**Who needs it and why**
- Public grain reserves, ports and water utilities still stack filled sacks by hand. They buy palletizing cells by tender.
- We will supply the floor-mounted six-axis robot arm with its sack gripper. Volume: 1,500 a year.

**Load and work**
- 150 kg at the tool flange, gripper included, at 3.20 m reach
- Sacks up to 50 kg, 800 × 400 mm, 60 to 120 mm thick; woven, paper or dusty
- 500 sacks an hour, with a 100° turn between conveyor and pallet
- Pallets all round the arm: at least 300° of turn

**Site**
- Foot within 1,200 × 800 mm, sockets included
- Arm and gripper together under 1,700 kg, for existing floors and forklifts
- Dust and hose-down: electrical rooms and the forearm with its wrist to IP67

**What it must fit**
- Floor plate: eight M24 bolts on an 800 mm circle, in pairs 15° apart, centred on the diagonals
- Tool face: ISO 9409-1-160 with M12 threads, so that sites can change tools
- Pick-up conveyor: rollers 500 mm long, across the sack at 62 mm pitch. The 22 mm gaps are open at both sides and clear for 100 mm below the sack.
- Supply: 400 V motor power from drives in the cell's cabinet, 24 V, and air at 6 bar

**Safety and upkeep**
- If power or air fails, the arm stays where it is and the sack stays held.
- A joint driven past its range at full speed must not break a main structural part.
- After a motor change, site staff can set any joint back to zero by hand.
- Tenders ask for open spares: bearings and shaft seals outside bought units must have published standard sizes.

The designer's answer:

**What the sack and the reach demand**

500 sacks an hour leaves 7.2 s a cycle. The worst hold is 150 kg at 3.20 m from the turning axis, or 2.88 m from the shoulder: 150 × 9.81 × 2.88 = 4.2 kNm. The arm's own weight raises that to about 14 kNm (estimate).

**1. Link lengths that give 3.20 m**

The shoulder stands 320 mm ahead of axis 1. The lower arm is 1,280 mm long. The forearm is 1,592.5 mm long and lies 200 mm above the elbow. With the lower arm at its 85° limit, the wrist centre reaches 320 + 1,275 + 1,605 = 3,200 mm.

**2. Springs carry half the weight**

- Axis 2's motor and reducer give 35 Nm × 235 × 0.85 = 6,990 Nm rated, half of what is needed.
- A counterweight 0.6 m behind the shoulder would need 7,300 / (9.81 × 0.6) = 1,240 kg, which breaks the mass limit.
- A spring balancer pulls 32 kN on a 228 mm lever at 85°, about 7.3 kNm. The drive keeps about 6.75 kNm there, and about 7.5 kNm with the lower arm near 50° and the forearm stretched out level (estimates).
- One spring of the same outside diameter would need about 28.5 mm wire for the same stress, and about 8.3 coils with its ends. It would be solid at about 237 mm, but only 195 mm is left at full stroke. Three nested springs of 23, 18 and 14 mm wire fit. They alternate in hand.

**3. Six drives against their loads**

| Axis | Needed | Rated |
|---|---|---|
| 1 | acceleration only | 3,136 Nm, 7,840 peak |
| 2 | 6.75 kNm at full reach, 7.5 near 50° | 6.99 kNm, 17.5 peak |
| 3 | 2.4 (load) + 2.1 (forearm) = 4.5 kNm | 4.9 kNm |
| 4, 5 | 9.81 × (100 × 0.40 + 50 × 0.615) = 0.69 kNm | 1.31 and 1.23 kNm |
| 6 | 18 kg·m² to 190°/s in 0.1 s: 0.6 kNm | 0.78 kNm |

Link masses and centres are estimates. Outstretched, the arm has about 3,900 kg·m² about axis 1. Peak torque gives 2.0 rad/s², so a 100° turn at 100°/s takes about 1.9 s. Two turns use 3.7 s of the cycle.

Axes 1, 2, 3, 5 and 6 use cycloidal reducers with their own main bearings. Axis 4 has two spur stages (17/97 and 17/117, ratio 39.3), which leave its shaft hollow. That shaft runs in two preloaded taper roller bearings.

**4. Cables through the turning joints**

A motor on axis 1 would block the middle, so it stands 160 mm to one side and drives a hollow reducer. The harness lies in a flat spiral in the base, then climbs through a 100 mm polymer tube. It crosses axes 2 and 3 in coils inside the lower arm's hubs, and passes through the hollow forearm. The tool's cable and hose cross the wrist in a conduit. A rotary feed-through keeps axis 6 from winding them up.

**5. Motors in the wrist**

Motors 5 and 6 could sit at the elbow, but their concentric shafts would fill the hollow that the harness needs. In the wrist they cost about 0.28 kNm at axis 3 (10 kg each, at 1.26 and 1.6 m). Motor 5 lies across the wrist. Motor 6 rides behind the tool flange.

**6. Forks under the sack, a plate on top**

Suction leaks on dusty woven sacks and lets go when the air fails. Two combs swing under the sack instead, each with sixteen 12 mm tines at the rollers' 62 mm pitch. Their tips dip 66 mm as they close. With the tine's own 12 mm that is 78 mm below the sack, within the clear 100.

An 800 mm sack lies on 24 tines. Sack and press make 1,670 N, or 70 N a tine at about 170 mm, which gives 70 MPa. The press plate is 54 mm above the tines when run out. The cylinders leave about 140 mm for the sack.

**7. Failure and overrun**

- Every motor has a spring-applied brake. Axis 2's holds 42 × 235 = 9.9 kNm.
- Without current the valves shut the forks. A 2,000 N lock in each cylinder, on an 86 mm lever, holds 172 Nm without air. Sack and press need about 110 Nm a fork.
- Soft 1050-H14 blocks stop axes 2 and 3. Peak torque on axis 2 puts 17,500 / 0.224 = 78 kN on a block, 89 MPa at its hollow head. That is close to yield. A full-speed crash crushes the block, which is then replaced. A harder alloy would pass more force to the frame.
- A steel pin and a lug on the base stop axis 1. Axes 4 to 6 have no end stops.

**8. Materials and processes at 1,500 a year**

- **Base, frame, lower arm and arm housing:** sand-cast ductile iron, for stiffness and cored rooms.
- **Extender and wrist housing:** sand-cast A356, because each kilogram at the wrist costs 16 Nm at axis 3.
- **Connection boxes:** five an arm make 7,500 a year, which pays for gravity dies. Their walls need draft.
- **Gears:** hobbed 16MnCr5, case-hardened, with ground seats.
- **Flat covers, cable brackets and levers:** laser-cut sheet, so outlines need no tooling.
- **Gripper:** mostly sawn or laser-cut 6061-T6, to save payload. The tines are S355 rod, welded to steel bars.
- **Bought:** motors, reducers, bearings, seals, cylinders, valves, feed-through and connectors.

**Order of assembly**

1. Hang reducer 1 and its centre gear under the frame, lower them on to the base and bolt from below. Fit the tubes and cable guide.
2. Fit reducer 2, the lower arm and its stop blocks, then motors 1 and 2.
3. Build the arm housing with shaft and forearm tube. Grind the bearing shim 0.05 mm thicker than the measured gap, which preloads the bearings. Insert wheel and layshaft together, because the lay gear overhangs the wheel. Bolt the housing to the lower arm, then fit motors 3 and 4.
4. Add the extender and the finished wrist.
5. Close the balancer on a press, mount it and jack the piston until the ear lines up with its shaft.
6. Fit feed-through and gripper. Lay the harness with its plugs on, and cast the backs of the sockets in resin. Then close clamps, glands and covers round it.

**Service**

- Pinions are drawn on to their motors at the bench, and each goes in with its motor.
- Reamed 8 mm seats on every axis take gauge pins for zeroing.
- Oil rooms have plugs. Reducer 1 drains through a hose to the connector plate.

**Check against the brief**

The model that follows lacks five things named here: the stronger balancer springs, axis 5's stop blocks, the check valves in the fork cylinders' ports, the seal in the tool's conduit and wider cable bends. All of them hold up its release. The loose pressure switch and the sockets' resin have no shape in it, so add them to the parts list by hand.

- **150 kg at 3.20 m:** reach met at 3,200 mm. Load missed near 50°, else to be tested: axis 2 has only 3% in hand at full reach and is about 7% over its rating near 50°, axis 3 has 8% in hand until its forearm is weighed, and axis 1's bearing sees about 15 of its 20.6 kNm at rest (estimate). There the controller keeps what acceleration adds to that moment below 5 kNm. The balancer must carry about 1.2 kNm more near 50° (7.5 − 0.9 × 6.99), which keeps a tenth in hand for the estimates: its springs have to be worked out anew, perhaps in a longer can.
- **50 kg sacks:** to be tested. With a 20 mm top plate, gripper and feed-through would come to about 100.5 kg (estimate), 0.5 kg too much. The plate is 15 mm thick, which saves 0.2 m² × 5 mm × 2,700 kg/m³ = 2.7 kg and leaves 100 − 97.8 = 2.2 kg in hand. It is less than half as stiff, but half the load, 135 mm out on 220 mm of plate, bends it by only 0.14 mm, at 12 MPa. An error of just over 2% in the estimate uses up what is in hand, so weigh the first set; more may have to come off.
- **Sack size and conveyor:** met. The rails stand 485 mm apart and the tines cover 942 mm.
- **500 sacks an hour:** not shown. Outstretched, axis 1 gives peak torque for about 3.5 of 7.2 s: 7,840 × √(3.5 / 7.2) = 5.5 kNm over a cycle, against 3.1 rated. Work out the cycle at the pallets' reach; above the rating, axis 1 needs a larger drive.
- **300° of turn:** met, 340°.
- **Foot:** met, about 1,035 × 720 mm of 1,200 × 800.
- **Mass:** met, about 1,490 kg (estimate) of 1,700.
- **IP67:** missed at the tool's conduit, else to be tested. Base and lower arm are open and drain. Besides jacketed cables and hoses, the base holds the backs of the sockets. These are cast in resin, as one carries 400 V; a bad contact then costs a new socket with all its cores crimped anew, or a new harness. The tool's conduit is open at its far end and leads into the forearm, so its fitting needs a sealing insert round cable and hose.
- **Floor plate, tool face and supplies:** met, with eight M24 holes in pairs on 800 mm, flange 160-11-M12, and sockets for 400 V, 24 V and 6 bar.
- **Power or air failure:** missed if a fork's own hose bursts in a fast swing, else to be tested. A fast swing asks 180 Nm of a fork, over its lock's 172, so the lock alone would not do. A pressure switch comes in the box, for the air hose at the base. Wired into the cabinet's stop circuit, it stops the arm below 4 bar, while the valves' check valve still traps air. Air at 6 bar gives a fork 110 Nm, so the missing 8 Nm take 8 / 110 × 6 = 0.4 bar. A hose that bursts between valves and fork loses this air too, so each fork cylinder needs a pilot-operated check valve in its shutting port.
- **Overrun:** missed on axis 5. It has no stop, so the gripper or the head strikes the forearm or the wrist housing. Axis 5 needs soft blocks that bear before the gripper strikes, near ±100°; their size has to be worked out. Axes 4 and 6 turn full circle within their range, so they strike nothing new past it: met. Axes 1 to 3 are to be tested, once the castings are worked out for the blocks' 200 and 120 kN, and axis 1's pin, without a soft block, for ½ × 3,900 × 1.745² = 5.9 kJ.
- **Zeroing by hand:** met, by gauge seats on all six axes.
- **Standard bearings and seals:** rolling bearings met outside bought units. The sizes of the plain bushes and the width of the 80 × 100 × 7 seal at axis 5 are to be confirmed.

I accept the first of these; the other two stay open:

- This long gripper limits axis 5 to about ±100°, less the angle that its stop blocks need to crush. With the sack hanging level, the forearm can rise less than 10° above level.
- Cables bend tightly at the ends of travel: about 42 mm radius in the base, where 76 is usual, and 48 mm in the wrist conduit, where 94 is usual. Both bends must be widened, or the cables and conduit made thinner, before their life is tested.
- A crash that crushes an axis 2 block by 25 mm brings the balancer springs close to solid, so they must then be inspected. The new springs must be laid out to stay clear of solid there.

design.py (build123d, millimetres) builds the pieces and their assembly, and ends with product, the parts list, where each made piece names the folder of its shop programs. Its other words: bodies: what moves as one, the first standing still; joins: how the copies of a body hold; joints: a tree, each at 0 in the pose drawn; loops: pins that close a linkage; couples: gears, screws, belts and cables; springs: their two ends; order: each copy with the way it comes from, and how far; show: about six seconds of the product at work; stands: false if it is held, hung or bolted down; mounted: what a wall, door or bench holds; yearly: how many are made in a year; spec: the ratings, loads, sizes and flows of such a product; drives: what moves each axis; tools: tool points with their payload; unit: two parts of one bought reducer or screw; harnesses: wires and cables with their ends, holds and runs, cut to length. Part 1 of 7:

FILE: design.py
"""Six-axis palletizing robot, 150 kg at 3.20 m, with a fork gripper for sacks."""

import math
from bisect import bisect
from collections import namedtuple
from functools import cache
from itertools import accumulate

from build123d import *


# Each link has x forward, y to the robot's left and z up. A point (u, v) on a face has the two coordinates that are left beside the face's axis.
# An outline is a belt round circles (u, v, radius), counter-clockwise. A profile is a list of (radius, height) or (radius, height, corner size).


def polar(radius, angle, about=(0, 0)):
    return (about[0] + radius * math.cos(math.radians(angle)), about[1] + radius * math.sin(math.radians(angle)))


def ring(pcd, count, start=0.0, about=(0, 0)):
    return [polar(pcd / 2, start + 360 * k / count, about) for k in range(count)]


def grid(us, vs):
    return [(u, v) for u in us for v in vs]


def oblong(u0, u1, v0, v1, r):
    return [(u1 - r, v0 + r, r), (u1 - r, v1 - r, r), (u0 + r, v1 - r, r), (u0 + r, v0 + r, r)]


def grown(circles, by):
    return [(u, v, r + by) for u, v, r in circles]


def spaced(corners, most):
    """Points round a polygon: its corners, and even steps of no more than most between them."""
    sides = [(a, b, math.ceil(math.dist(a, b) / most)) for a, b in zip(corners, corners[1:] + corners[:1])]
    return [tuple(p + (q - p) * k / count for p, q in zip(a, b)) for a, b, count in sides for k in range(count)]


def belt(circles):
    """The arcs of an outline, each as start, middle, end and radius; straight lines join them."""
    normals = [math.degrees(math.atan2(b[1] - a[1], b[0] - a[0]) - math.acos((a[2] - b[2]) / math.dist(a[:2], b[:2]))) for a, b in zip(circles, circles[1:] + circles[:1])]
    arcs = []
    for k, (u, v, r) in enumerate(circles):
        sweep = (normals[k] - normals[k - 1]) % 360 - (360 if r < 0 else 0)
        arcs.append((*(polar(r, normals[k - 1] + sweep * t, (u, v)) for t in (0, 0.5, 1)), r))
    return arcs


def round_rim(circles, most):
    """Points along an outline: one in each corner, and even steps of no more than most on the straights."""
    arcs, points = belt(circles), []
    for (_, middle, end, _), (start, *_) in zip(arcs, arcs[1:] + arcs[:1]):
        count = math.ceil(math.dist(end, start) / most)
        points += [middle, *[tuple(p + (q - p) * k / count for p, q in zip(end, start)) for k in range(1, count)]]
    return points


Motor = namedtuple("Motor", "square corner flange body diagonal length spigot pcd screw shaft reach")
Reducer = namedtuple("Reducer", "od body hub length flange_from flange_to case_holes case_screw carrier_holes carrier_screw input")
Gear = namedtuple("Gear", "module teeth start end backlash")
Ring = namedtuple("Ring", "bore od width")
Angle = namedtuple("Angle", "sheet start end top half holes")
CENTRE = (0, 0)

# Axes
SHOULDER = (320, 780)
LOWER_LENGTH, ELBOW_OFFSET, FOREARM_LENGTH, FLANGE_X = 1280, 200, 1592.5, 200
POSE = {1: -90, 2: 6, 3: 41, 4: 0, 5: 43, 6: 0}
RANGE = {1: (-170, 170), 2: (-65, 85), 3: (-180, 70), 4: (-300, 300), 5: (-130, 130), 6: (-360, 360)}

# Shop sizes
STOCK, DRAFT, WALL, LEAD_IN = 3, 1.5, 13, 0.8
PLAY, TIGHT, PILOT = 0.04, 0.04, 8
# Off each gear's teeth, by axis, so a mesh has twice as much. It takes up centre errors of 0.27 on axis 1 and 0.14 on axis 4, and leaves axis 4 with 3 minutes of play.
BACKLASH = {1: 0.1, 4: 0.05, 5: 0.2}
RUBBER, GASKET = 1.5, 1.2  # gasket sheet, free and squeezed
CORD, GROOVE_WIDTH, GROOVE_DEPTH = 2.5, 3.2, 2  # O-rings
BEARING_FIT = 0.01  # about k5 on shafts and M7 in housings; a ring that goes in blind slides, on g6 or in H7
PITCH = {3: 0.5, 4: 0.7, 5: 0.8, 6: 1, 8: 1.25, 10: 1.5, 12: 1.75, 16: 2, 20: 2.5, 24: 3, 25: 1.5, 32: 1.5, 13.157: 1.337, 20.955: 1.814}
TAP_DRILL = {3: 2.5, 4: 3.3, 5: 4.2, 6: 5, 8: 6.8, 10: 8.5, 12: 10.2, 16: 14, 20: 17.5, 24: 21, 25: 23.5, 32: 30.5, 13.157: 11.8, 20.955: 19}
CLEAR = {3: 3.4, 4: 4.5, 5: 5.5, 6: 6.6, 8: 9, 10: 11, 12: 13.5, 16: 17.5, 20: 22, 24: 25}
HEAD = {3: (5.5, 2.5), 4: (7, 3), 5: (8.5, 4), 6: (10, 5), 8: (13, 6), 10: (16, 8), 12: (18, 10), 16: (24, 14), 20: (30, 17)}  # ISO 4762: head, key
G_QUARTER, G_HALF, GLAND_THREAD = 13.157, 20.955, 25  # ISO 228 G1/4 and G1/2; M25 x 1.5
PLUG_FACE, PLUG_STOCK = {G_QUARTER: 28, G_HALF: 34}, 2  # ISO 1179-1: the plugs of the oil rooms seal on spot faces, cut so deep into the casting
DOWEL, DOWEL_DEPTH = 10, 12
DIAMOND_LAND, DIAMOND_WAIST = 1 / 8, 0.7  # a diamond pin's head, in shares of its diameter: the width of its two lands, and its width between them
DIAMOND_GRIP = 0.02  # its shank is p6
NIPPLE = (6, 5.5)  # the thread of a grease nipple DIN 71412 A
CLAMPING_HOLE, HOLE_PLUG, PLUG_GRIP = 9, 6, 0.16  # the large castings have holes by which they are screwed to the mill's plate, and plugs shut them afterwards

# Motors and their connection boxes
LARGE = Motor(square=174, corner=230, flange=18, body=170, diagonal=176, length=240, spigot=114.3, pcd=200, screw=12, shaft=28, reach=45)
MEDIUM = LARGE._replace(body=150)  # axis 1 lifts nothing: a slimmer motor on the same flange
SMALL = Motor(square=130, corner=160, flange=14, body=120, diagonal=124, length=216, spigot=110, pcd=145, screw=8, shaft=22, reach=50)
DRAW_THREAD, DRAW_DEPTH = 10, 22  # DIN 332 centre hole in each motor shaft: a rod in it draws the pinion on, so that no force passes the motor's bearings
SOCKET_X, SOCKET_Y, SIDE_SOCKET = -38, 14, (60, 7, 92)
BOX_HALF, BOX_HEIGHT, BOX_WALL, LID, GLAND_Z = 75, 45, 5, 6, 22
BOX_OUTLINE = oblong(-BOX_HALF, BOX_HALF, -BOX_HALF, BOX_HALF, 40)
BOX_PCD, BOX_BOSS, BOX_GLAND = 160, 9, 32  # M32 x 1.5, which the plugs pass
BOX_HOLES = ring(BOX_PCD, 4, 45)

# Cycloidal reducers, measured from the output face
REDUCER = {
    1: Reducer(400, 350, 310, 150, 110, 140, ring(375, 16, 3.75), 12, ring(260, 12, 15), 16, 170),
    2: Reducer(395, 353, 315, 165, 25, 60, ring(374, 32), 12, ring(240, 12, 15), 16, 48),
    3: Reducer(325, 284, 245, 125, 22, 50, ring(304, 16, 11.25), 12, ring(190, 12, 15), 16, 48),
    5: Reducer(221, 186, 160, 70, 35, 53, ring(204, 12, 15), 8, ring(120, 12, 15), 10, 30),
    6: Reducer(200, 168, 140, 80, 22, 42, ring(184, 12, 15), 8, ring(122, 18, 10), 8, 36),
}
CARRIER_6_DOWEL = [(38, 0)]
CASE_RINGS, HUB_RING, TUBE_RING = {1: 145, 2: 69, 3: 59, 5: 22, 6: 51}, 3, 10  # O-rings: on the cases' spigots, on carrier 5, and in carrier 1

# Base
FLOOR_BOLTS = [polar(400, corner + side) for corner in (45, 135, 225, 315) for side in (-7.5, 7.5)]
FLOOR_SLEEVES = [(0, 335), (0, -335)]
FOOT_R, FOOT_TOP, BASE_UNDER, BASE_PLATE_TOP = 43, 45, 5, 24
BASE_OUTLINE = [(335, 0, 42), *[(*p, FOOT_R) for p in FLOOR_BOLTS]]
FEET = [[(*p, FOOT_R - 3) for p in FLOOR_BOLTS[k:k + 2]] for k in (0, 2, 4, 6)]
REDUCER_1_Z, BASE_WEB_Z = 200, 164
# The base rises in three steps: a drum and a collar, each with pockets between ribs under its rim, and the neck
DRUM = [(0, 10), (308, 10), (306, 80, 60), (262, 198, 8), (216, 200, 10), (213, 304, 4), (0, 304)]
DRUM_ROOM = [(0, -20), (298, -20), (296, 78, 50), (256, 185, 10), (190, 186, 10), (165, BASE_WEB_Z - STOCK, 8), (57, BASE_WEB_Z - STOCK), (57, 203), (152, 203), (152, 211), (199, 211, 6), (201, 330), (0, 330)]
DRUM_RIB, DRUM_RIB_WIDTH = [(334, 16, 4), (318, 140, 16), (298, 178, 16), (250, 190, 4), (290, 16, 4)], 26
DRUM_RIBS, NECK_RIBS = [side * angle for side in (1, -1) for angle in (20, 56, 98)], [angle for angle in range(-100, 101, 20) if angle]
DRUM_RIM, DRUM_SHELF, COLLAR_RIM = [(250, 183), (318, 183, 4), (318, 201, 8), (250, 201)], [(280, 110), (328, 110, 4), (328, 124, 4), (280, 124)], [(206, 241), (254, 241, 3), (254, 254, 5), (206, 258)]
DRUM_RIM_ENDS, COLLAR_RIM_ENDS = (19, 138), (16, 104)  # both rims leave a way to the drain plug
DRUM_EYE, DRUM_EYE_R, DRUM_EYE_Z, DRUM_EYE_ANGLES = 20, 312, 122, (-47, -32, 32, 47)  # threads for lifting eyes and transport brackets
DRAIN = (228, 228)
SUMP_R, SUMP_ANGLE, OIL_WAY, DRAIN_COCK = 100, 150, 10, (160, 110)  # reducer 1 drains at its lowest point, through its carrier and a hose to a cock on the connector plate
SUMP, SUMP_RING = polar(SUMP_R, SUMP_ANGLE), 24  # the seat of an O-ring round the oil way, between base and carrier
TRAY_D, TRAY_SHEET, TRAY_Z, TRAY_HOLES = 584, 4, 14, [polar(283, angle) for angle in (60, 120, 240, 300)]  # the harness's spiral round axis 1 slides on a tray
TRAY_CLAMP_R, TRAY_CLAMP_ANGLE = 250, 205  # the spiral's outer end
BASE_BOX, BASE_BOX_TOP, BASE_REAR = oblong(-612, -130, -218, 218, 24), 238, -616
FOAM, CONNECTOR_SEAT = 5, BASE_REAR - 3.4  # the plate sits on bosses, and squeezes a foam gasket against the cast face
BASE_FLANGE, BASE_WINDOW = oblong(-240, 240, 8, 244, 16), oblong(-186, 186, 52, 204, 16)
CONNECTOR_OUTLINE, CONNECTOR_SHEET = oblong(-224, 224, 24, 232, 12), 8
CONNECTOR_HOLES = grid((-210, -70, 70, 210), (38, 218))
POWER_SOCKET, SIGNAL_SOCKETS, AIR_UNION, EARTH_STUD = (0, 125), [(-110, 150), (-110, 95)], (110, 150), (110, 90)
EARTH_BOSS, EARTH_BOSS_Z = (-545, 0), 212
LOCK_WASHER = Ring(6.4, 11, 0.7)  # DIN 6798 A
POWER_CUTOUT, POWER_HOLES = oblong(-56, 56, 107, 143, 3), grid((-65, 65), (109, 141))  # size 24 B bulkhead housing
BASE_CLAMPING = grid((-328, 328), (-130, 130))[2:] + grid((-130, 130), (-328, 328))
STOP_RADIUS, STOP_LUG_TOP, STOP_BOSS_Z, STOP_BOSS_HALF = 275, 296, 338, 28
STOP_D, STOP_SOCKET, STOP_REACH, STOP_SCREW_Z = 32, 46, 74, 351
TUBE_OD, TUBE_ID, TUBE_HOLES = 120, 110, ring(140, 4, 45)

# Frame
SKIRT_Z, DECK_Z, DECK_TOP, MOTOR_1_Z, TURNTABLE_R = 310, 364, 394, 400, 226
PINION_1, CENTRE_GEAR = Gear(2, 23, 0, 23, BACKLASH[1]), Gear(2, 137, 0, 20, BACKLASH[1])
CENTRE_GEAR_Z, CENTRE_GEAR_BORE, CENTRE_GEAR_HOLES = 356, 130, ring(150, 8)
MOTOR_1_ANGLE = 150
MOTOR_1 = polar(PINION_1.module * (PINION_1.teeth + CENTRE_GEAR.teeth) / 2, MOTOR_1_ANGLE)
SEAL_1, SEAL_1_Z = Ring(TUBE_OD, 150, 12), 381
DECK = [(STOP_RADIUS, 0, 36), (262, 104, 30), (168, 206, 30), (-10, 206, 30), (*MOTOR_1, 130), (-260, -35, 20), (-260, -406, 20), (10, -400, 26), (176, -336, 24), (210, -195, 55)]
FRAME_FACE, PEDESTAL_Y, RING_Y, MOTOR_2_Y, REDUCER_2_Y = -40, 130, 165, 140, -100
PEDESTAL = [(*SHOULDER, 208), (137, 402, 30), (258, 402, 30)]
SHOULDER_RING = [(0, FRAME_FACE - STOCK), (217, FRAME_FACE - STOCK), (213, 96, 20), (192, RING_Y, 10), (150, RING_Y, 8), (138, MOTOR_2_Y - 2, 4), (120, MOTOR_2_Y - 2), (118, MOTOR_2_Y + STOCK), (0, MOTOR_2_Y + STOCK)]
SHOULDER_ROOM = [(0, -70), (173.5, -70), (173.5, 4), (196, 22, 10), (195, 92, 14), (180, 140, 8), (162, 140, 6), (146, 106, 6), (54, 106), (54, 190), (0, 190)]
FEED_PAD, FEED_PAD_ANGLE, FEED_PAD_HALF = [(178, 0), (200, 0), (200, 145), (140, 145), (140, 108), (178, 74, 10)], 120, 10  # inside the ring's wall, from the riser to the flange of reducer 2
FRAME_POCKET, POCKET_FLOOR = [(434, 646, 10), (319, 646, 10), (319, 494, 10)], 92
FRONT_RIB, FRONT_RIB_Y = [(473, 671, 23), (268, 402, 23)], 160  # it carries the ring's rim down the pedestal's front
REAR_WEB, REAR_WEB_YS = [(142, 772, 20), (-41, 400, 20), (100, 400, 20), (150, 640, 20)], (138, 160)
BOARD_BOX, BOARD_BOX_Y = [(288, 644, 18), (74, 638, 24), (2, 402, 24), (176, 402, 24), (282, 464, 24)], (112, 232)
BOARD_BOX_BOSSES = grid([56], (440, 500, 540, 580))
BOARD_WINDOW = [(268, 624, 10), (106, 624, 10), (106, 436, 10), (178, 436, 10), (268, 486, 10)]
BOARD_COVER_CORNERS, BOARD_VENT = [(290, 646), (84, 646), (84, 414), (182, 414), (290, 474)], (132, 620)
BOARD_COVER_HOLES, BOARD_COVER_OUTLINE = spaced(BOARD_COVER_CORNERS, 70), [(*corner, 10) for corner in BOARD_COVER_CORNERS]
COVER_SPACER = Ring(6.4, 9, 3.5)  # one on each screw holds the foam gasket's squeeze at 30%
ENTRY_X, ENTRY_AT, ENTRY_HOLES = 100, (64, 490), grid((-30, 30), (-30, 30))  # a split cable entry shuts the boards' room
ENTRY_OUTLINE, ENTRY_WINDOW, ENTRY_BORE = oblong(-38, 38, -38, 38, 6), oblong(-23, 23, -23, 23, 8), 23.2
BALANCER_Y, POST_X, POST_WIDTH, POST_OFFSET = -215, -285, 44, 182
POST = [(-276, 672, 12), (-276, 380, 12), (-170, 380, 12), (-140, 428, -34), (-242, 672, 12)]
# A gusset braces each post, and ribs under the deck tie the outer one to the turntable
GUSSET, GUSSETS = 20, [(-52, 630, -90), (BALANCER_Y - POST_OFFSET, 660, 0)]  # y, height at the post, x of the toe
DECK_RIB, DECK_RIB_LINE = 20, [(-122, -176), (-266, BALANCER_Y - POST_OFFSET), (0, BALANCER_Y - POST_OFFSET), (0, -215)]
DECK_CLAMPING = [(-180, -330), (-60, -330), (100, -260), (255, -90), (-250, -130), (-215, 150)]
TURNTABLE_LEVEL, TURNTABLE_LEVEL_Y, TURNTABLE_FILLER = (42, 364), 238, (-45, -148)  # the level's oil way passes between two screws of reducer 1
SHOULDER_FILLER, SHOULDER_DRAIN = polar(171, 60, SHOULDER), (338, 592)  # the drain's sill lies under the floor of the oil room

# Boards, behind the cover under motor 2
COVER_SHEET, STANDOFF, PCB = 3, 6, 1.6
MEASURING_BOARD, MEASURING_AT = (96, 130), (222, 562)
CELL_HOLDERS, HOLDER_PITCH = [(16, 52), (16, 30)], 16.95  # Bulgin BX0123
BRAKE_BOARD, BRAKE_AT = (62, 170), (136, 522)
BUTTON_X, BUTTON_PITCH = 14, 20
BUTTON_AT = (BRAKE_AT[0] + BUTTON_X, BRAKE_AT[1] - 14)
GUARD_HOLES = [(BUTTON_AT[0] + u, BUTTON_AT[1] + v) for u, v in grid((-13, 13), (-50, 0, 50))]

# Balancer: x from the trunnions toward the link ear
PIVOT, EAR_RADIUS, EAR_ANGLE = (-350, 575), 235, 197
EAR = polar(EAR_RADIUS, EAR_ANGLE)
EAR_POSED = polar(EAR_RADIUS, EAR_ANGLE - POSE[2], SHOULDER)
EAR_X = math.dist(PIVOT, EAR_POSED)
BALANCER_SLOPE = math.degrees(math.atan2(EAR_POSED[1] - PIVOT[1], EAR_POSED[0] - PIVOT[0]))
CAN_REAR, CAN_FLOOR, CAN_FRONT, TRUNNION_Y = -115, 321, 346, 157
CAN_END_R = 150
CAN = [(0, CAN_REAR - STOCK), (CAN_END_R, CAN_REAR - STOCK), (CAN_END_R, -88, 60), (146, -58, 60), (146, 337, 24), (78, 340, 4), (74, CAN_FRONT + STOCK), (0, CAN_FRONT + STOCK)]
CAN_HOLES, GUIDE_HOLES, REAR_CAP_HOLES = ring(287, 12, 15), ring(116, 6), ring(88, 4, 45)
END_COVER_HEIGHT, END_COVER_FOOT = 52, 10
END_COVER = [(0, -2), (CAN_END_R, -2), (CAN_END_R - 2, 42, 42), (60, END_COVER_HEIGHT, 60), (0, END_COVER_HEIGHT)]
END_COVER_ROOM = [(0, -3), (132.5, -3), (132, 22, 3), (108, 28, 10), (88, 28, 6), (70, 38, 6), (34, 38), (32, END_COVER_HEIGHT + 1), (0, END_COVER_HEIGHT + 1)]  # the piston rests on its ledge until the ear is pinned
ROD_D, ROD_LENGTH, EAR_NECK, EAR_WIDTH = 50, 482, 100, 40
PISTON_X = EAR_X - EAR_NECK - ROD_LENGTH
PISTON_BACK, PISTON_WEB, PISTON_RIM, SPRING_PILOT = -23, 15, 12, 8
# Three nested springs of alternate hand, 86 N/mm together: they pull 10 kN with the arm upright and 32 kN at the end of the stroke. Each is centred at both ends.
SPRINGS = {"outer": dict(wire=23, outer=260, active_coils=5, free_length=560, hand="right"), "middle": dict(wire=18, outer=204, active_coils=6.5, free_length=570, hand="left"),
           "inner": dict(wire=14, outer=158, active_coils=7.5, free_length=525, hand="right")}
SPRING_INSIDE = {which: size["outer"] / 2 - size["wire"] for which, size in SPRINGS.items()}
SPRING_SEAT = {which: PISTON_BACK + PISTON_RIM + k * SPRING_PILOT for k, which in enumerate(SPRINGS)}
SPRING_FLOOR = {"outer": CAN_FLOOR, "middle": CAN_FLOOR, "inner": CAN_FLOOR - SPRING_PILOT}
CAN_ROOM = [(0, -240), (136, -240), (136, CAN_FLOOR - 50), (SPRINGS["outer"]["outer"] / 2 + 1.5, CAN_FLOOR - 20), (SPRINGS["outer"]["outer"] / 2 + 1.5, CAN_FLOOR, 1.5), (SPRING_INSIDE["middle"] - 1.5, CAN_FLOOR, 1.5),
            (SPRING_INSIDE["middle"] - 2, SPRING_FLOOR["inner"], 2), (SPRING_INSIDE["inner"] - 1.5, SPRING_FLOOR["inner"], 1.5), (SPRING_INSIDE["inner"] - 2, SPRING_FLOOR["inner"] - SPRING_PILOT, 2),
            (55, SPRING_FLOOR["inner"] - SPRING_PILOT, 3), (50, CAN_FLOOR, 3), (37, CAN_FLOOR), (37, 380), (0, 380)]
# The guide sleeve and the springs leave the piston free while a crush block of axis 2 is upset
GUIDE_OD, GUIDE_LENGTH, GUIDE_FLANGE, GUIDE_FLANGE_R, ROD_BUSH = 80, 155, 14, 69, Ring(ROD_D + 0.08, 56, 40)
# A nipple feeds the room behind the wiper; from there the grease passes the grooves of both bushes
ROD_WIPER, ROD_BUSH_FRONT, GREASE_WAY = Ring(ROD_D, 58, 4), 4, 5
CRADLE_BEARING, CRADLE_SEAL, CRADLE_CAP, CRADLE_SPACER = Ring(50, 90, 20), Ring(60, 90, 8), Ring(0, 80, 10), Ring(50.1, 60, 10)
CRADLE_HEIGHT, CRADLE_WIDTH, CRADLE_FOOT, CRADLE_BOLT = POST_X - PIVOT[0], 46, 32, 84
# The ear's inner ring lies between the shaft's shoulder and a spacer, whose seat is bored with the shaft's in one set-up; nothing bears on the cast cheeks
EAR_BEARING, EAR_GAP, LUG, EAR_BORE = Ring(40, 80, 28), 48, 22, 50
EAR_SPACER, EAR_FACE = Ring(40.1, EAR_BORE - PLAY, 15), EAR_BEARING.width / 2 - 0.5
EAR_LOCK = polar(36, EAR_ANGLE + 180, EAR)

# Stops of axes 2 and 3. A rubber damper takes a touch. It stands in a well in the head of a soft aluminium block, which bears the drive's peak torque.
# A crash at full speed upsets the block, which is then replaced: 3.4 kJ in 25 mm at up to 200 kN on axis 2, 1.0 kJ in 11 mm at up to 120 kN on axis 3
DAMPER, DAMPER_STUD, DAMPER_WELL = Ring(0, 20, 15), (6, 8), 10
CRUSH_BLOCK, CRUSH_HEAD, CRUSH_STUD = {2: Ring(0, 36, 70), 3: Ring(0, 30, 48)}, Ring(22, 40, 14), (8, 20)
OVERTRAVEL = 2  # degrees from the range's end until a block's head bears
# Axis 2: the blocks sit on a horn of the lower arm, and meet two lugs of the frame
DAMPER_R, DAMPER_2_Y, HORN_TOP, HORN_ANGLE, HORN_LEAD = 224, -72, -50, 82, 28  # the lead is the angle from the horn to a block's head
LUG_2, LUG_2_YS = [(208, 4, 4), (242, 4, 4), (200, 62, 40), (176, 118, 8), (0, 0, -203)], (-94, -16)
LUG_2_ANGLES = {side: HORN_ANGLE - limit + side * (HORN_LEAD + OVERTRAVEL) for limit, side in zip(RANGE[2], (1, -1))}
# Axis 3: they sit on a lug of the arm housing, and meet two pads of the lower arm
DAMPER_3_ANGLE, DAMPER_3_R, DAMPER_3_Y, LUG_R, LUG_HALF, LUG_END = 35, 255, -240, 241, 38, -264

# Lower arm: rows of height, far side, near side, back, front, fullness
ARM_ROWS = [(0, -276, -122, 150, 156, 4.5), (150, -296, -116, 122, 174, 4.5), (300, -314, -108, 102, 176, 4.5), (480, -316, -126, 104, 160, 4.5), (720, -326, -188, 120, 138, 4.5),
            (900, -334, -206, 127, 129, 4.5), (1100, -332, -210, 132, 132, 4.5), (1280, -326, -214, 152, 152, 4.5)]
HUB_R, HUB_MOUTH_R, HUB_ROOM_R, HUB_MOUTHS, HUB_WEB, REDUCER_3_Y = 174, 166, 143, (-302, -340), 36, -200
HAND_HOLES, HAND_HOLE = (515, 740), (54, 90)
HATCH_Z, HATCH_Y = 910, -201
HATCH_OUTLINE, HATCH_WINDOW = oblong(-84, 84, HATCH_Z - 62, HATCH_Z + 62, 14), oblong(-58, 58, HATCH_Z - 40, HATCH_Z + 40, 18)
HATCH_HOLES = grid((-71, 71), (HATCH_Z - 49, HATCH_Z + 49))
ARM_CLAMPING, HUB_CLAMPING = grid((-60, 75), (330, 680, 1040)), ring(170, 4, 45) + ring(150, 4, 45, (0, LOWER_LENGTH))
ARM_BOSS, ARM_BOSS_ENDS, SIDE_BOSSES, SIDE_BOSS_HEIGHT = (-235, 610), (160, -122), grid((-56, 92), (448, 596)), 3
RIB_WIDTH, RIB_REACH, SHOULDER_RIB_ANGLES, ELBOW_RIB_XS = 14, HUB_R + 110, range(-10, 27, 12), (-45, 0, 45)
# A pointed blade shields the cable loops of the elbow. Its strut carries it round the sweep of the arm housing, so that axis 3 keeps its range.
GUARD_Y, GUARD_HEEL, GUARD_LEAN, GUARD_SHEET, GUARD_LENGTH = 366, (277, 708), 7, 3, 470
GUARD_BLADE, GUARD_LIP = [(0, 46), (50, 46), (165, 86), (GUARD_LENGTH, 12)], [(0, 20), (165, 30), (GUARD_LENGTH, 12)]  # along the fold, and off it
GUARD_PAD_Y, GUARD_FOOT_AT, GUARD_FOOT_SHEET, STRUT, STRUT_WALL, STRUT_END_X = -180, (86, 732), 6, 30, 2, 299
GUARD_FOOT_OUTLINE = oblong(GUARD_FOOT_AT[0] - 28, GUARD_FOOT_AT[0] + 28, GUARD_FOOT_AT[1] - 42, GUARD_FOOT_AT[1] + 42, 8)
GUARD_FOOT_HOLES = [(GUARD_FOOT_AT[0] + u, GUARD_FOOT_AT[1] + v) for u, v in grid((-16, 16), (-31, 31))]
STRUT_RUN = (STRUT_END_X - GUARD_FOOT_AT[0], GUARD_Y - GUARD_PAD_Y - GUARD_FOOT_SHEET)
STRUT_LENGTH, STRUT_SKEW = math.hypot(*STRUT_RUN), math.degrees(math.atan2(*STRUT_RUN))

# Arm housing and axis 4, about the forearm's centre line above axis 3
ELBOW = (0, -ELBOW_OFFSET)
BARREL_ROWS = [(-253, 174, 140, 143, 2.8), (-200, 174, 138, 143, 2.8), (-120, 173, 108, 142, 2.8), (0, 170, 104, 142, 2.8), (80, 163, 106, 141, 2.6), (135, 142, 112, 134, 2.2), (170, 128, 114, 124, 2)]  # x, above, below, half width, fullness
HOUSING_REAR, NOSE_X, NOSE_R, ELBOW_FACE, MOTOR_3_Y = -250, 203, 150, -150, -38
NOSE = [(0, 104), (NOSE_R, 104, 24), (NOSE_R, NOSE_X + STOCK, 6), (0, NOSE_X + STOCK)]
ELBOW_BOSS = [(0, ELBOW_FACE - STOCK), (170, ELBOW_FACE - STOCK), (173, -52, 10), (124, -52, 3), (117, MOTOR_3_Y - 2), (0, MOTOR_3_Y - 2)]
ELBOW_WEB = [(*ELBOW, 160), (120, -90, 30), (-215, -90, 30)]
ELBOW_PLUGS, ELBOW_PLUG_Y = [polar(142, angle, ELBOW) for angle in (-100, -160)], -50
FRONT_BEARING, REAR_BEARING, NOSE_SEAL, TAIL_SEAL, LAY_BEARING = Ring(160, 220, 38), Ring(140, 190, 32), Ring(230, 260, 15), Ring(95, 120, 12), Ring(30, 72, 19)
FRONT_BEARING_X, REAR_BEARING_X, SHAFT_REAR, SHAFT_FRONT = 130, -258, -285, 205
FRONT_CUP, REAR_CUP = 30, 25  # ISO 355: the widths of the cups of 32932 and 32928
BEARING_SHIM = Ring(REAR_BEARING.bore + 0.5, 162, 6)  # ground at assembly, 0.05 thicker than the gap measured behind the taper roller bearings, which preloads them
LUG_FOOT = [(188, -122, 10), (188, -14, 10), (124, -14, 10), (104, -46, 10)]
CASE_HOLES, CASE_DOWEL, CASE_SPIGOT = ring(232, 8, 22.5), [(0, 125)], 204  # the housing's spigot centres the gear case
PINION_4, LAY_GEAR, LAY_PINION, WHEEL_4 = Gear(1.5, 17, 72, 94, BACKLASH[4]), Gear(1.5, 97, 2, 22, BACKLASH[4]), Gear(2.5, 17, 21, 63, BACKLASH[4]), Gear(2.5, 117, 23, 62, BACKLASH[4])
PINION_BEARING = Ring(20, 28, 16)  # NK 20/16 in the case cover, on the far end of pinion 4
LAY_ANGLE, MOTOR_4_ANGLE, LAY_X = 8, 8, -258
LAY_FLOAT = 0.5  # the layshaft's end float, behind its bearing in the case cover
LAY = polar(WHEEL_4.module * (LAY_PINION.teeth + WHEEL_4.teeth) / 2, LAY_ANGLE)
MOTOR_4 = polar(PINION_4.module * (PINION_4.teeth + LAY_GEAR.teeth) / 2, MOTOR_4_ANGLE, LAY)
CASE_CORNERS, CASE_CORNER_R = [(45, -147), (326, -41), (326, 111), (61, 147), (-61, 147), (-147, 61), (-147, -61), (-61, -147)], 30
CASE_OUTLINE, CASE_FLOOR, CASE_JOINT, CASE_BACK, CASE_RIM, CASE_EDGE = [(*at, CASE_CORNER_R) for at in CASE_CORNERS], -266, -347, -377, 20, 11
CASE_FLANK = math.degrees(math.atan2(CASE_CORNERS[0][0] - CASE_CORNERS[1][0], CASE_CORNERS[1][1] - CASE_CORNERS[0][1]))  # the way that the case's sloping underside looks
CASE_CLAMP_AT = polar(100, CASE_FLANK + 90, polar(CASE_CORNER_R + 4, CASE_FLANK, CASE_CORNERS[0]))
CASE_COVER_HOLES, CASE_COVER_DOWELS = round_rim(grown(CASE_OUTLINE, -CASE_RIM / 2), 125), [(-167, 0), (346, -8)]
CASE_DOWEL_LINE = math.degrees(math.atan2(CASE_COVER_DOWELS[1][1] - CASE_COVER_DOWELS[0][1], CASE_COVER_DOWELS[1][0] - CASE_COVER_DOWELS[0][0]))  # from the cover's round dowel to its diamond pin
CASE_PLUGS, CASE_PLUG_X = [(262, 98), (-10, -135)], CASE_BACK + PLUG_STOCK
TAIL_BOX_ANGLE = -45  # a fifth connection box shuts the hollow forearm where the harness enters it
TAIL_BOX_HOLES = ring(BOX_PCD, 4, TAIL_BOX_ANGLE + 45)
WHEEL_HOLES, ROOT_HOLES, FOREARM_HOLES = ring(120, 12, 15), ring(202, 12, 15), ring(226, 12, 15)
FOREARM_DOWEL, FOREARM_SPIGOT = [(113, 0)], 180
EXTENDER_SPIGOT, EXTENDER_RING = 12, 6  # each spigot of the extender carries an O-ring

# Forearm
RING_X, WRIST_REAR, FOREARM_FLANGE = 680, -550, 20
TUBE_LENGTH, EXTENDER_LENGTH = RING_X - SHAFT_FRONT, FOREARM_LENGTH + WRIST_REAR - RING_X
TUBE_WINDOW_AT, TUBE_PAD, TUBE_ROOT_R = 160, 124, 128
TUBE_COVER, TUBE_WINDOW = oblong(-46, 46, TUBE_WINDOW_AT - 78, TUBE_WINDOW_AT + 78, 30), oblong(-26, 26, TUBE_WINDOW_AT - 56, TUBE_WINDOW_AT + 56, 22)
TUBE_COVER_HOLES = grid((-36, 36), (TUBE_WINDOW_AT - 46, TUBE_WINDOW_AT + 46))
TUBE_BOSS_AT, TUBE_BOSS_R, TUBE_BOSS_ANGLES = 370, 117, (12, 42)

# Wrist, about its centre
WRIST_OUTLINE = [(0, 0, 144), (-270, 20, 125), (-425, 30, 88), (-425, -30, 88), (-270, -20, 125)]
WRIST_CROWN = [(0, 8), (0.5, 3), (1, -8)]  # share of the way from the parting to either side, and how far the housing stands outside its outline there
SCOOP_R, SCOOP_Z, SCOOP_SLOPE = 100, 126, 14  # the throat is scooped above and below, for the swivel at the ends of axis 5
WRIST_NECK_ROWS = [(WRIST_REAR + 10, 126, 123, 2), (-500, 126, 122, 2.1), (-420, 131, 120, 2.5), (-340, 132, 116, 2.8), (-260, 126, 110, 2.8)]  # x, half height, half width, fullness
WRIST_LEFT, WRIST_RIGHT, FORK_HALF, THROAT_X = 124, -150, 104, -215
WRIST_COVER, WRIST_ROOM = grown(WRIST_OUTLINE, -9), grown(WRIST_OUTLINE, -28)
WRIST_COVER_HOLES = [(127, 0), *[(u, side * v) for side in (1, -1) for u, v in (polar(126, 55), (-80, 126), (-280, 126), (-452, 94))]]
COVER_POSTS = [(-120, 70), (-120, -10)]
DOME_TOP, DOME_X, DOME_FULLNESS = 64, -260, 3  # both covers are domes: their height, where they are highest, and 2 for an ellipse or 6 for nearly square
COVER_WALL, COVER_FOOT, WRIST_PLUG_SEAT = 6, 8, 55
PINION_5, IDLER, WHEEL_5 = Gear(2, 32, 36, 50, BACKLASH[5]), Gear(2, 109, 11, 23, BACKLASH[5]), Gear(2, 80, 0, 12, BACKLASH[5])
IDLER_AT = (-IDLER.module * (IDLER.teeth + WHEEL_5.teeth) / 2, 0)
MOTOR_5 = (IDLER_AT[0] - IDLER.module * (IDLER.teeth + PINION_5.teeth) / 2, 0)
MOTOR_5_Y, REDUCER_5_Y, GEARS_5_Y, REDUCER_6_X = -106, -95, -168, 172
IDLER_BEARING, IDLER_SPACER, IDLER_STUB, TILT_BEARING = Ring(20, 47, 20.6), Ring(20.2, 27, 10), 18, Ring(80, 110, 16)
IDLER_CIRCLIP, CIRCLIP_GROOVE = Ring(41, 49.5, 1.75), 1.85  # DIN 472, as it lies in its groove: it holds the idler on its bearing, against the shoulder
IDLER_SHOULDER, IDLER_HUB = 3, 30
JOURNAL_Y, JOURNAL_FACE, JOURNAL_BORE, JOURNAL_PCD, TILT_HALF, TILT_HUB_R = 86, 94, 50, 65, 101, 88
TILT_SEAL, TILT_SEAL_Y, JOURNAL_RING = Ring(TILT_BEARING.bore, 100, 7), 100, 4  # a shaft seal in the fork and an O-ring on the journal shut the harness side of axis 5
JOURNAL_HOLES = ring(JOURNAL_PCD, 6, 30)
CARRIER_R, CARRIER_ANGLE, CARRIER_TIE = 64, 60, 22  # a carrier under two of the journal's screws holds motor 6's cables on the tilting side
CABLE_CARRIER = Angle(2, 0, 42, 30, 23, [polar(JOURNAL_PCD / 2, angle, (CARRIER_R, 0)) for angle in (150, 210)])
TILT_FRONT = REDUCER_6_X - REDUCER[6].flange_to
TILT_BODY = [(0, -144), (79, -141, 20), (82, 40, 30), (100, 72, 12), (100, TILT_FRONT + STOCK), (0, TILT_FRONT + STOCK)]
TILT_ROOM = [(0, -132), (71, -132, 8), (72, 52, 8), (81, 65, 4), (81, 160), (0, 160)]
FLANGE_D, FLANGE_RECESS, FLANGE_HOLES = 200, 100, ring(160, 12)  # ISO 9409-1-160-11-M12; the first hole takes the dowel

# Mastering. At its zero each axis has two reamed seats that match, one in each link: a gauge pin passes from one into the other on axes 1 to 3, and a two-pin gauge bridges them on axes 4 to 6
GAUGE_PIN, GAUGE_DEPTH, GAUGE_3_ANGLE, GAUGE_6_ANGLE = 8, 10, 30, 15
GAUGE_1, GAUGE_2_R, GAUGE_3_Y, GAUGE_4_XS, GAUGE_5_YS, GAUGE_6_XS = (-250, 8), 232, -215, (182, 216), (-115, -86), (100, 183)
ZERO_PLATE_Y, ZERO_PLATE_ZS, ZERO_HOLES, TICK = 230, (323, 291), [(-15, 0), (15, 0)], (0.2, 16, 0.3)  # the two ticks of axis 1, on frame and base

# Cable clamps and their brackets
CLAMP_HEIGHT, CLAMP_PITCH, CLAMP_FOOT, CLAMP_WIDTH = 24, 60, 5, 20
CONDUIT, CONDUIT_THREAD = 26, 32  # corrugated conduit 20, and its fitting M32 x 1.5
CLAMP_BORE = {"Trunk clamp": 32, "Arm clamp": 30, "Tail clamp": 22, "Wrist clamp": 17, "Loop clamp": 12, "Conduit clamp": CONDUIT}
BRACKET_SHEET, BRACKET_REACH, TRUNK_CLAMP = 5, 153, 170
BRACKET_HOLES = [(BRACKET_REACH, -16), (BRACKET_REACH, 16)]
TRUNK_BRACKET = Angle(BRACKET_SHEET, CLAMP_HEIGHT + BRACKET_SHEET, BRACKET_REACH + 12, TRUNK_CLAMP + 16, 40, BRACKET_HOLES)
FRAME_BRACKET_Z, FRAME_BRACKET_ANGLE = 420, -55
# A guide hangs from the trunk bracket through axis 1, and its foot turns the inner end of the harness's spiral, so that nothing twists
TRUNK_GUIDE_Z, FOOT_CLAMP_R, MIDDLE_CLAMP_Z, TRUNK_GUIDE_HOLES = 20, 115, 190, grid((-26, 26), [30])
TRUNK_GUIDE = Angle(BRACKET_SHEET, -TRUNK_BRACKET.start, FOOT_CLAMP_R + CLAMP_PITCH / 2 + 8, FRAME_BRACKET_Z + TRUNK_BRACKET.top - TRUNK_GUIDE_Z, 38, [])
# The spiral's first turn winds on to a hub, and its second on to a cam under the hub and the clamp, so that they meet no edge
SPIRAL_HUB_OUTLINE, SPIRAL_CAM_NOSE, SPIRAL_HUB_HOLE, SPIRAL_PLATE = [(-4, 0, 54), (54, -56, 46)], (102, 0, 68), (45, -22), 20
# The harness crosses axes 2 and 3 in a coil inside each hub of the lower arm, from a clamp on the hub's floor to one on a guard before its mouth
COIL_R, COIL_PAD, COIL_INNER_ANGLES, COIL_OUTER_ANGLES = 104, 13, (150, -60), (180, -35)
COIL_GUARD_R, COIL_GUARD_SHEET, COIL_GUARD_YS = 145, 8, [mouth - 50 for mouth in HUB_MOUTHS]
SHOULDER_GUARD_PAD, SHOULDER_GUARD_HOLES = oblong(84, 184, 380, 446, 8), grid((104, 164), [422])
GUARD_POST, GUARD_POST_HOLES = (50, 25, LUG_END - COIL_GUARD_YS[1]), grid((-14, 14), [0])
GUARD_POST_AT = polar(18, DAMPER_3_ANGLE + 90, polar(232, DAMPER_3_ANGLE, ELBOW))
ELBOW_GUARD_HOLES = [polar(u, DAMPER_3_ANGLE, GUARD_POST_AT) for u, _ in GUARD_POST_HOLES]

# Gripper: z down from the tool flange is negative
# The adapter is the shaft of a rotary feed-through. A stay keeps its ring from turning with the gripper, so the conduit crosses axis 5 only, and axis 6 winds nothing up.
ADAPTER_HEIGHT, ADAPTER_FLANGE, ADAPTER_FOOT, ADAPTER_NECK, ADAPTER_R = 120, 18, 36, 100, 98
SWIVEL_R, SWIVEL_TOP, SWIVEL_BLOCK, SWIVEL_PORT_X = 64, -32, (34, 122, 22), 20  # the block of the inlets: half width, reach, height
STAY_ANGLE, STAY_R, STAY_SHEET, STAY_HALF, STAY_SCREW_ZS = 240, 102, 3, 14, (-44, -64)
STAY_Z, STAY_FOOT, STAY_END = FLANGE_X - REDUCER_6_X + REDUCER[6].flange_from, (REDUCER[6].body / 2 + 0.5, 97, 32), STAY_SCREW_ZS[1] - 10  # the foot: inner radius, reach, half width
STAY_HOLES = [polar(math.hypot(*REDUCER[6].case_holes[0]), angle) for angle in (-15, 15)]
# An arm on the ring holds the conduit's end beside the wrist, clear of it over all of axis 5
SPOUT, SWIVEL_ARM_Z, SWIVEL_ARM_HOLES, SWIVEL_TAB, SWIVEL_TAB_HALF = (160, 245), SWIVEL_TOP - SWIVEL_BLOCK[2] - BRACKET_SHEET, grid((-24, 24), [108]), 76, 42
SWIVEL_TAB_X, SPOUT_Z = SPOUT[0] + CLAMP_HEIGHT, SWIVEL_TAB - 20
SWIVEL_ARM_EDGE = [(100, SPOUT[1] + SWIVEL_TAB_HALF), (-34, 122), (-34, 94), (34, 94), (34, 126), (108, SPOUT[1] - SWIVEL_TAB_HALF)]
LOOP_LEAN = 18  # the clamps at both ends of the loop lean outward, so that it folds away from the wrist
ADAPTER_SPIGOT, ADAPTER_DOWEL_ANGLE = 90, 105  # a spigot and a diamond pin locate the top plate
ADAPTER_DOWEL = [polar(60, ADAPTER_DOWEL_ANGLE)]
TOP_PLATE, TOP_OUTLINE = 15, oblong(-260, 260, -250, 250, 20)
BEAM, BEAM_LENGTH, BEAM_Y, CROSS_X = 40, 1220, 230, (-590, -400, 400, 590)
BEAM_TOP = -ADAPTER_HEIGHT - TOP_PLATE
BEAM_UNDER = BEAM_TOP - BEAM
TOP_HOLES = grid((-230, 0, 230), (-BEAM_Y, BEAM_Y))
BLOCK, BLOCK_X, BLOCK_BOLTS, BLOCK_EYES = (140, 40, 80), 545, (-45, 15), grid((-15, 45), [12])
FORK_Z, FORK_BEAM, FORK_LENGTH, FORK_OPEN = -230, 45, 944, 70
FORK_HUB, END_HUB_LENGTH, MIDDLE_HUB_LENGTH = 65, 140, 50  # square hubs on the round beam carry the uprights and the lever
CHEEK_SHEET, BUFFER, BUFFER_STUD = 8, Ring(0, 30, 32), (8, 8)  # each block has a cheek that ties it to the long beam, a buffer at its end, and a leg with a buffer for the shut fork's rail
PIVOT_PIN, PIVOT_BUSH = (20, 55), Ring(20.08, 25, 30)

UPRIGHT_SHEET, UPRIGHT_X, UPRIGHT_FOOT_X, UPRIGHT_PITCH = 15, 432, 505, 20
UPRIGHT_SCREW = (8, 40)  # button heads, which pass under the long beam as the fork opens
RAIL, RAIL_LENGTH, RAIL_Z = 20, 1200, -92
TINE_BAR, TINE_BAR_Z = (1076, 66, 10), -225
TINE_D, TINE_COUNT, TINE_PITCH, TINE_LEG, TINE_BEND, TINE_REACH = 12, 16, 62, 56, 24, 210
TINE_TOP = TINE_BAR_Z - TINE_BAR[1] / 2 + TINE_D + TINE_BEND + TINE_LEG  # the legs' ends show above the bar, and the tines lie behind it
LEVER_RADIUS, LEVER_ANGLE, LEVER_SHEET, CYLINDER_X, CYLINDER_PIVOT = 90, -120, 15, 400, (-158, -225)
CLEVIS_PIN, REAR_CLEVIS, ROD_CLEVIS = 16, 70, 32  # ISO 15552 MP2 and ISO 8140, for bore 63
CYLINDER_FOOT, FOOT_SETBACK = (BEAM, BEAM, 66), 4
LEVER_PIN = polar(LEVER_RADIUS, LEVER_ANGLE, (BEAM_Y, FORK_Z))
CYLINDER_LENGTH = math.dist(CYLINDER_PIVOT, LEVER_PIN)
PRESS_PLATE, PRESS_SHEET, PRESS_Z, PRESS_STROKE = (700, 300, 72), 3, -416, 100
PRESS_DIMPLE, PRESS_SCREW = Ring(CLEAR[8], 20, 6), (8, 16)  # button heads lie sunk in dimples, clear of the sack
PRESS_HOLES, PRESS_MOUNT = grid((-20, 20), (-40, 40)), grid((-20, 20), (-112, 112))
VALVE_X, VALVE_HOLES, REGULATOR_X, REGULATOR_HOLES = 185, grid((123, 247), (-40, 40)), -162, grid((-200, -124), (-40, 40))
HOSE_WINDOWS = [oblong(110, 240, side * 135 - 60, side * 135 + 60, 20) for side in (1, -1)] + [oblong(-240, -110, side * 135 - 60, side * 135 + 60, 20) for side in (1, -1)]

# Where the links stand
BASE = Rot(0, 0, 180 - POSE[1])
FRAME = BASE * Rot(0, 0, POSE[1])
LOWER = FRAME * Pos(SHOULDER[0], 0, SHOULDER[1]) * Rot(0, POSE[2], 0)
UPPER = LOWER * Pos(0, 0, LOWER_LENGTH) * Rot(0, POSE[3], 0) * Pos(0, 0, ELBOW_OFFSET)
WRIST = UPPER * Pos(FOREARM_LENGTH, 0, 0)
TILT = WRIST * Rot(0, POSE[5], 0)
GRIPPER = TILT * Pos(FLANGE_X, 0, 0) * Rot(0, -90, 0)
BALANCER = FRAME * Pos(PIVOT[0], BALANCER_Y, PIVOT[1]) * Rot(0, -BALANCER_SLOPE, 0)
CRADLES = [FRAME * Pos(PIVOT[0], BALANCER_Y, PIVOT[1]) * Rot(turn, 0, 0) for turn in (0, 180)]
SIDES = [GRIPPER, GRIPPER * Rot(0, 0, 180)]
FORKS = [side * Pos(0, BEAM_Y, FORK_Z) for side in SIDES]
CYLINDERS = [side * Pos(CYLINDER_X, *CYLINDER_PIVOT) * Rot(math.degrees(math.atan2(LEVER_PIN[1] - CYLINDER_PIVOT[1], LEVER_PIN[0] - CYLINDER_PIVOT[0])), 0, 0) for side in SIDES]


# ---------------------------------------------------------------- Sketches and features that many pieces share

WAYS = {"+X": (1, 0, 0), "-X": (-1, 0, 0), "+Y": (0, 1, 0), "-Y": (0, -1, 0), "+Z": (0, 0, 1), "-Z": (0, 0, -1)}


def spot(way, level, at=CENTRE):
    u, v = at
    return Vector({"X": (level, u, v), "Y": (u, level, v), "Z": (u, v, level)}[way[-1]])


def on(way, level, at=CENTRE, turn=0.0):
    """A place on the face that looks along way: its z stands out of the face, its x points to the angle turn."""
    return Plane(spot(way, level, at), spot(way, 0, polar(1, turn)), WAYS[way]).location


def each(way, level, points):
    return [on(way, level, p) for p in points]


def radial(axis, level, r, angle, about=CENTRE):
    """A place on a cylinder about an axis: its z points outward, its x along the axis."""
    return Plane(spot(axis, level, polar(r, angle, about)), WAYS["+" + axis], spot(axis, 0, polar(1, angle))).location


def outline(circles, way="+Z"):
    """The sketch of an outline, as seen on the face that looks along way."""
    flip = -1 if way in ("-X", "+Y", "-Z") else 1
    arcs = belt([(u, flip * v, r) for u, v, r in circles][::flip])
    with BuildSketch() as sketch:
        with BuildLine():
            for arc, following in zip(arcs, arcs[1:] + arcs[:1]):
                ThreePointArc(*arc[:3])
                Line(arc[2], following[0])
        make_face()
    return sketch.sketch


def slab(axis, circles, start, end, draft=0.0, edge=0.0):
    """An outline extruded along an axis from start to end, with draft and a rounded far edge."""
    way = ("+" if end > start else "-") + axis
    with BuildPart() as part:
        extrude(outline(circles, way), abs(end - start), dir=(0, 0, 1), taper=draft)
        if edge:
            fillet(part.faces().sort_by(Axis.Z)[-1].edges(), edge)
    return part.part.moved(on(way, start))


def chamfered(profile):
    """A profile's points, with its corners broken."""
    points = []
    for before, corner, after in zip(profile[-1:] + profile[:-1], profile, profile[1:] + profile[:1]):
        if len(corner) == 2:
            points.append(corner)
        else:
            points += [tuple(c + (n - c) * corner[2] / math.dist(corner[:2], near[:2]) for c, n in zip(corner[:2], near)) for near in (before, after)]
    return points


def turned(profile, axis="Z", at=CENTRE, rounded=False):
    """A profile revolved about an axis; its corner sizes are chamfers, or radii on a casting."""
    with BuildPart() as part:
        with BuildSketch(Plane.XZ) as sketch:
            Polygon(*([p[:2] for p in profile] if rounded else chamfered(profile)), align=None)
            for r, z, radius in (p for p in profile if rounded and len(p) == 3):
                fillet(sketch.vertices().sort_by_distance((r, z, 0))[0], radius)
        revolve(axis=Axis.Z)
    return part.part.moved(on("+" + axis, 0, at, 0 if axis == "Z" else -83))


def cast_round(profile, axis="Z", at=CENTRE):
    return turned(profile, axis, at, rounded=True)


def cast_arc(profile, start, end):
    """A profile with rounded corners, swung about z from one angle to another."""
    with BuildPart() as part:
        with BuildSketch(Plane.XZ) as sketch:
            Polygon(*[p[:2] for p in profile], align=None)
            for r, z, radius in (p for p in profile if len(p) == 3):
                fillet(sketch.vertices().sort_by_distance((r, z, 0))[0], radius)
        revolve(axis=Axis.Z, revolution_arc=abs(end - start))
    return part.part.moved(Rot(0, 0, min(start, end)))


def boss(axis, at, r, start, end, draft=0.0):
    return turned([(0, start), (r, start), (r - abs(end - start) * math.tan(math.radians(draft)), end), (0, end)], axis, at)


def tight(d):
    return (d - TIGHT) / 2


def easy(d):
    """The radius of a spigot that slides into its seat; two that place gears fit more closely."""
    return (d - PLAY * (1 if d < 115 or d == CENTRE_GEAR_BORE else 2.5 if d < 200 or d == CASE_SPIGOT else 4)) / 2


def ring_bore(d):
    return round(d - 2 * GROOVE_DEPTH)


def ring_groove(d, z, r=None):
    """The profile points of an O-ring's groove in a spigot, which has the radius r if its fit isn't an easy one."""
    low, high, r = z - GROOVE_WIDTH / 2, z + GROOVE_WIDTH / 2, r or easy(d)
    return [(r, low), (ring_bore(d) / 2, low), (ring_bore(d) / 2, high), (r, high)]


def housing_fit(bearing):
    return bearing.od - 2 * BEARING_FIT


def shaft_fit(bearing):
    return bearing.bore + BEARING_FIT * (1 if bearing.bore < 100 else 2)


def housing_slide(bearing):
    return bearing.od + 2 * BEARING_FIT


def shaft_slide(bearing):
    return bearing.bore - 2 * BEARING_FIT


def ring_profile(size, corner=0.5):
    r0, r1 = size.bore / 2, size.od / 2
    return [(r0, 0, corner) if r0 else (0, 0), (r1, 0, corner), (r1, size.width, corner), (r0, size.width, corner) if r0 else (0, size.width)]


def section(x, y0, y1, above, below, n):
    """A link's outline across x: y0 to y1 along the parting, and so far above and below it. n is 2 for an ellipse and 6 for nearly square; both halves have draft."""
    y, wide, edges = (y0 + y1) / 2, (y1 - y0) / 2, []
    for high in (above, -below):
        lean = math.tan(math.radians(DRAFT)) * abs(high)
        turns = [k * math.pi / 400 for k in range(401)]
        rise = [abs(math.sin(t)) ** (2 / n) if 0 < k < 400 else 0 for k, t in enumerate(turns)]
        fine = [Vector(x, y + (wide - lean * r) * math.copysign(abs(math.cos(t)) ** (2 / n), math.cos(t)), high * r) for t, r in zip(turns, rise)]
        run = [0, *accumulate((b - a).length for a, b in zip(fine, fine[1:]))]
        spots = [(bisect(run, s := run[-1] * k / 12) - 1, s) for k in range(1, 12)]
        points = [fine[0], *(fine[i] + (fine[i + 1] - fine[i]) * ((s - run[i]) / (run[i + 1] - run[i])) for i, s in spots), fine[-1]]
        ways = [Vector(0, -lean, way * high).normalized() * (run[-1] / 12) for way in (1, -1)]
        edges.append(Edge.make_spline(points, ways, parameters=list(range(13)), scale=False))
    return Wire(edges)


def even(rows, count=16):
    """Rows at even steps, on curves that pass through the given ones and never overshoot them."""
    steps = [b[0] - a[0] for a, b in zip(rows, rows[1:])]
    rates = [[(v - u) / h for u, v in zip(a, b)] for a, b, h in zip(rows, rows[1:], steps)]
    slopes = [rates[0], *([2 * p * q / (p + q) if p * q > 0 else 0 for p, q in zip(a, b)] for a, b in zip(rates, rates[1:])), rates[-1]]
    out = []
    for i in range(count):
        s, k = i * sum(steps) / (count - 1), 0
        while k < len(steps) - 1 and s > steps[k]:
            s, k = s - steps[k], k + 1
        t, h = s / steps[k], steps[k]
        out.append([(1 + 2 * t) * (1 - t) ** 2 * a + t * (1 - t) ** 2 * h * p + t * t * (3 - 2 * t) * b + t * t * (t - 1) * h * q for a, b, p, q in zip(rows[k], rows[k + 1], slopes[k], slopes[k + 1])])
    return out


def lofted(rows, plane, wall=0.0):
    """A smooth body through rows (x, y0, y1, above, below, n), or with wall the room inside it."""
    return Solid.make_loft([plane * section(x, y0 + wall, y1 - wall, above - wall, below - wall, n) for x, y0, y1, above, below, n in even(rows)])
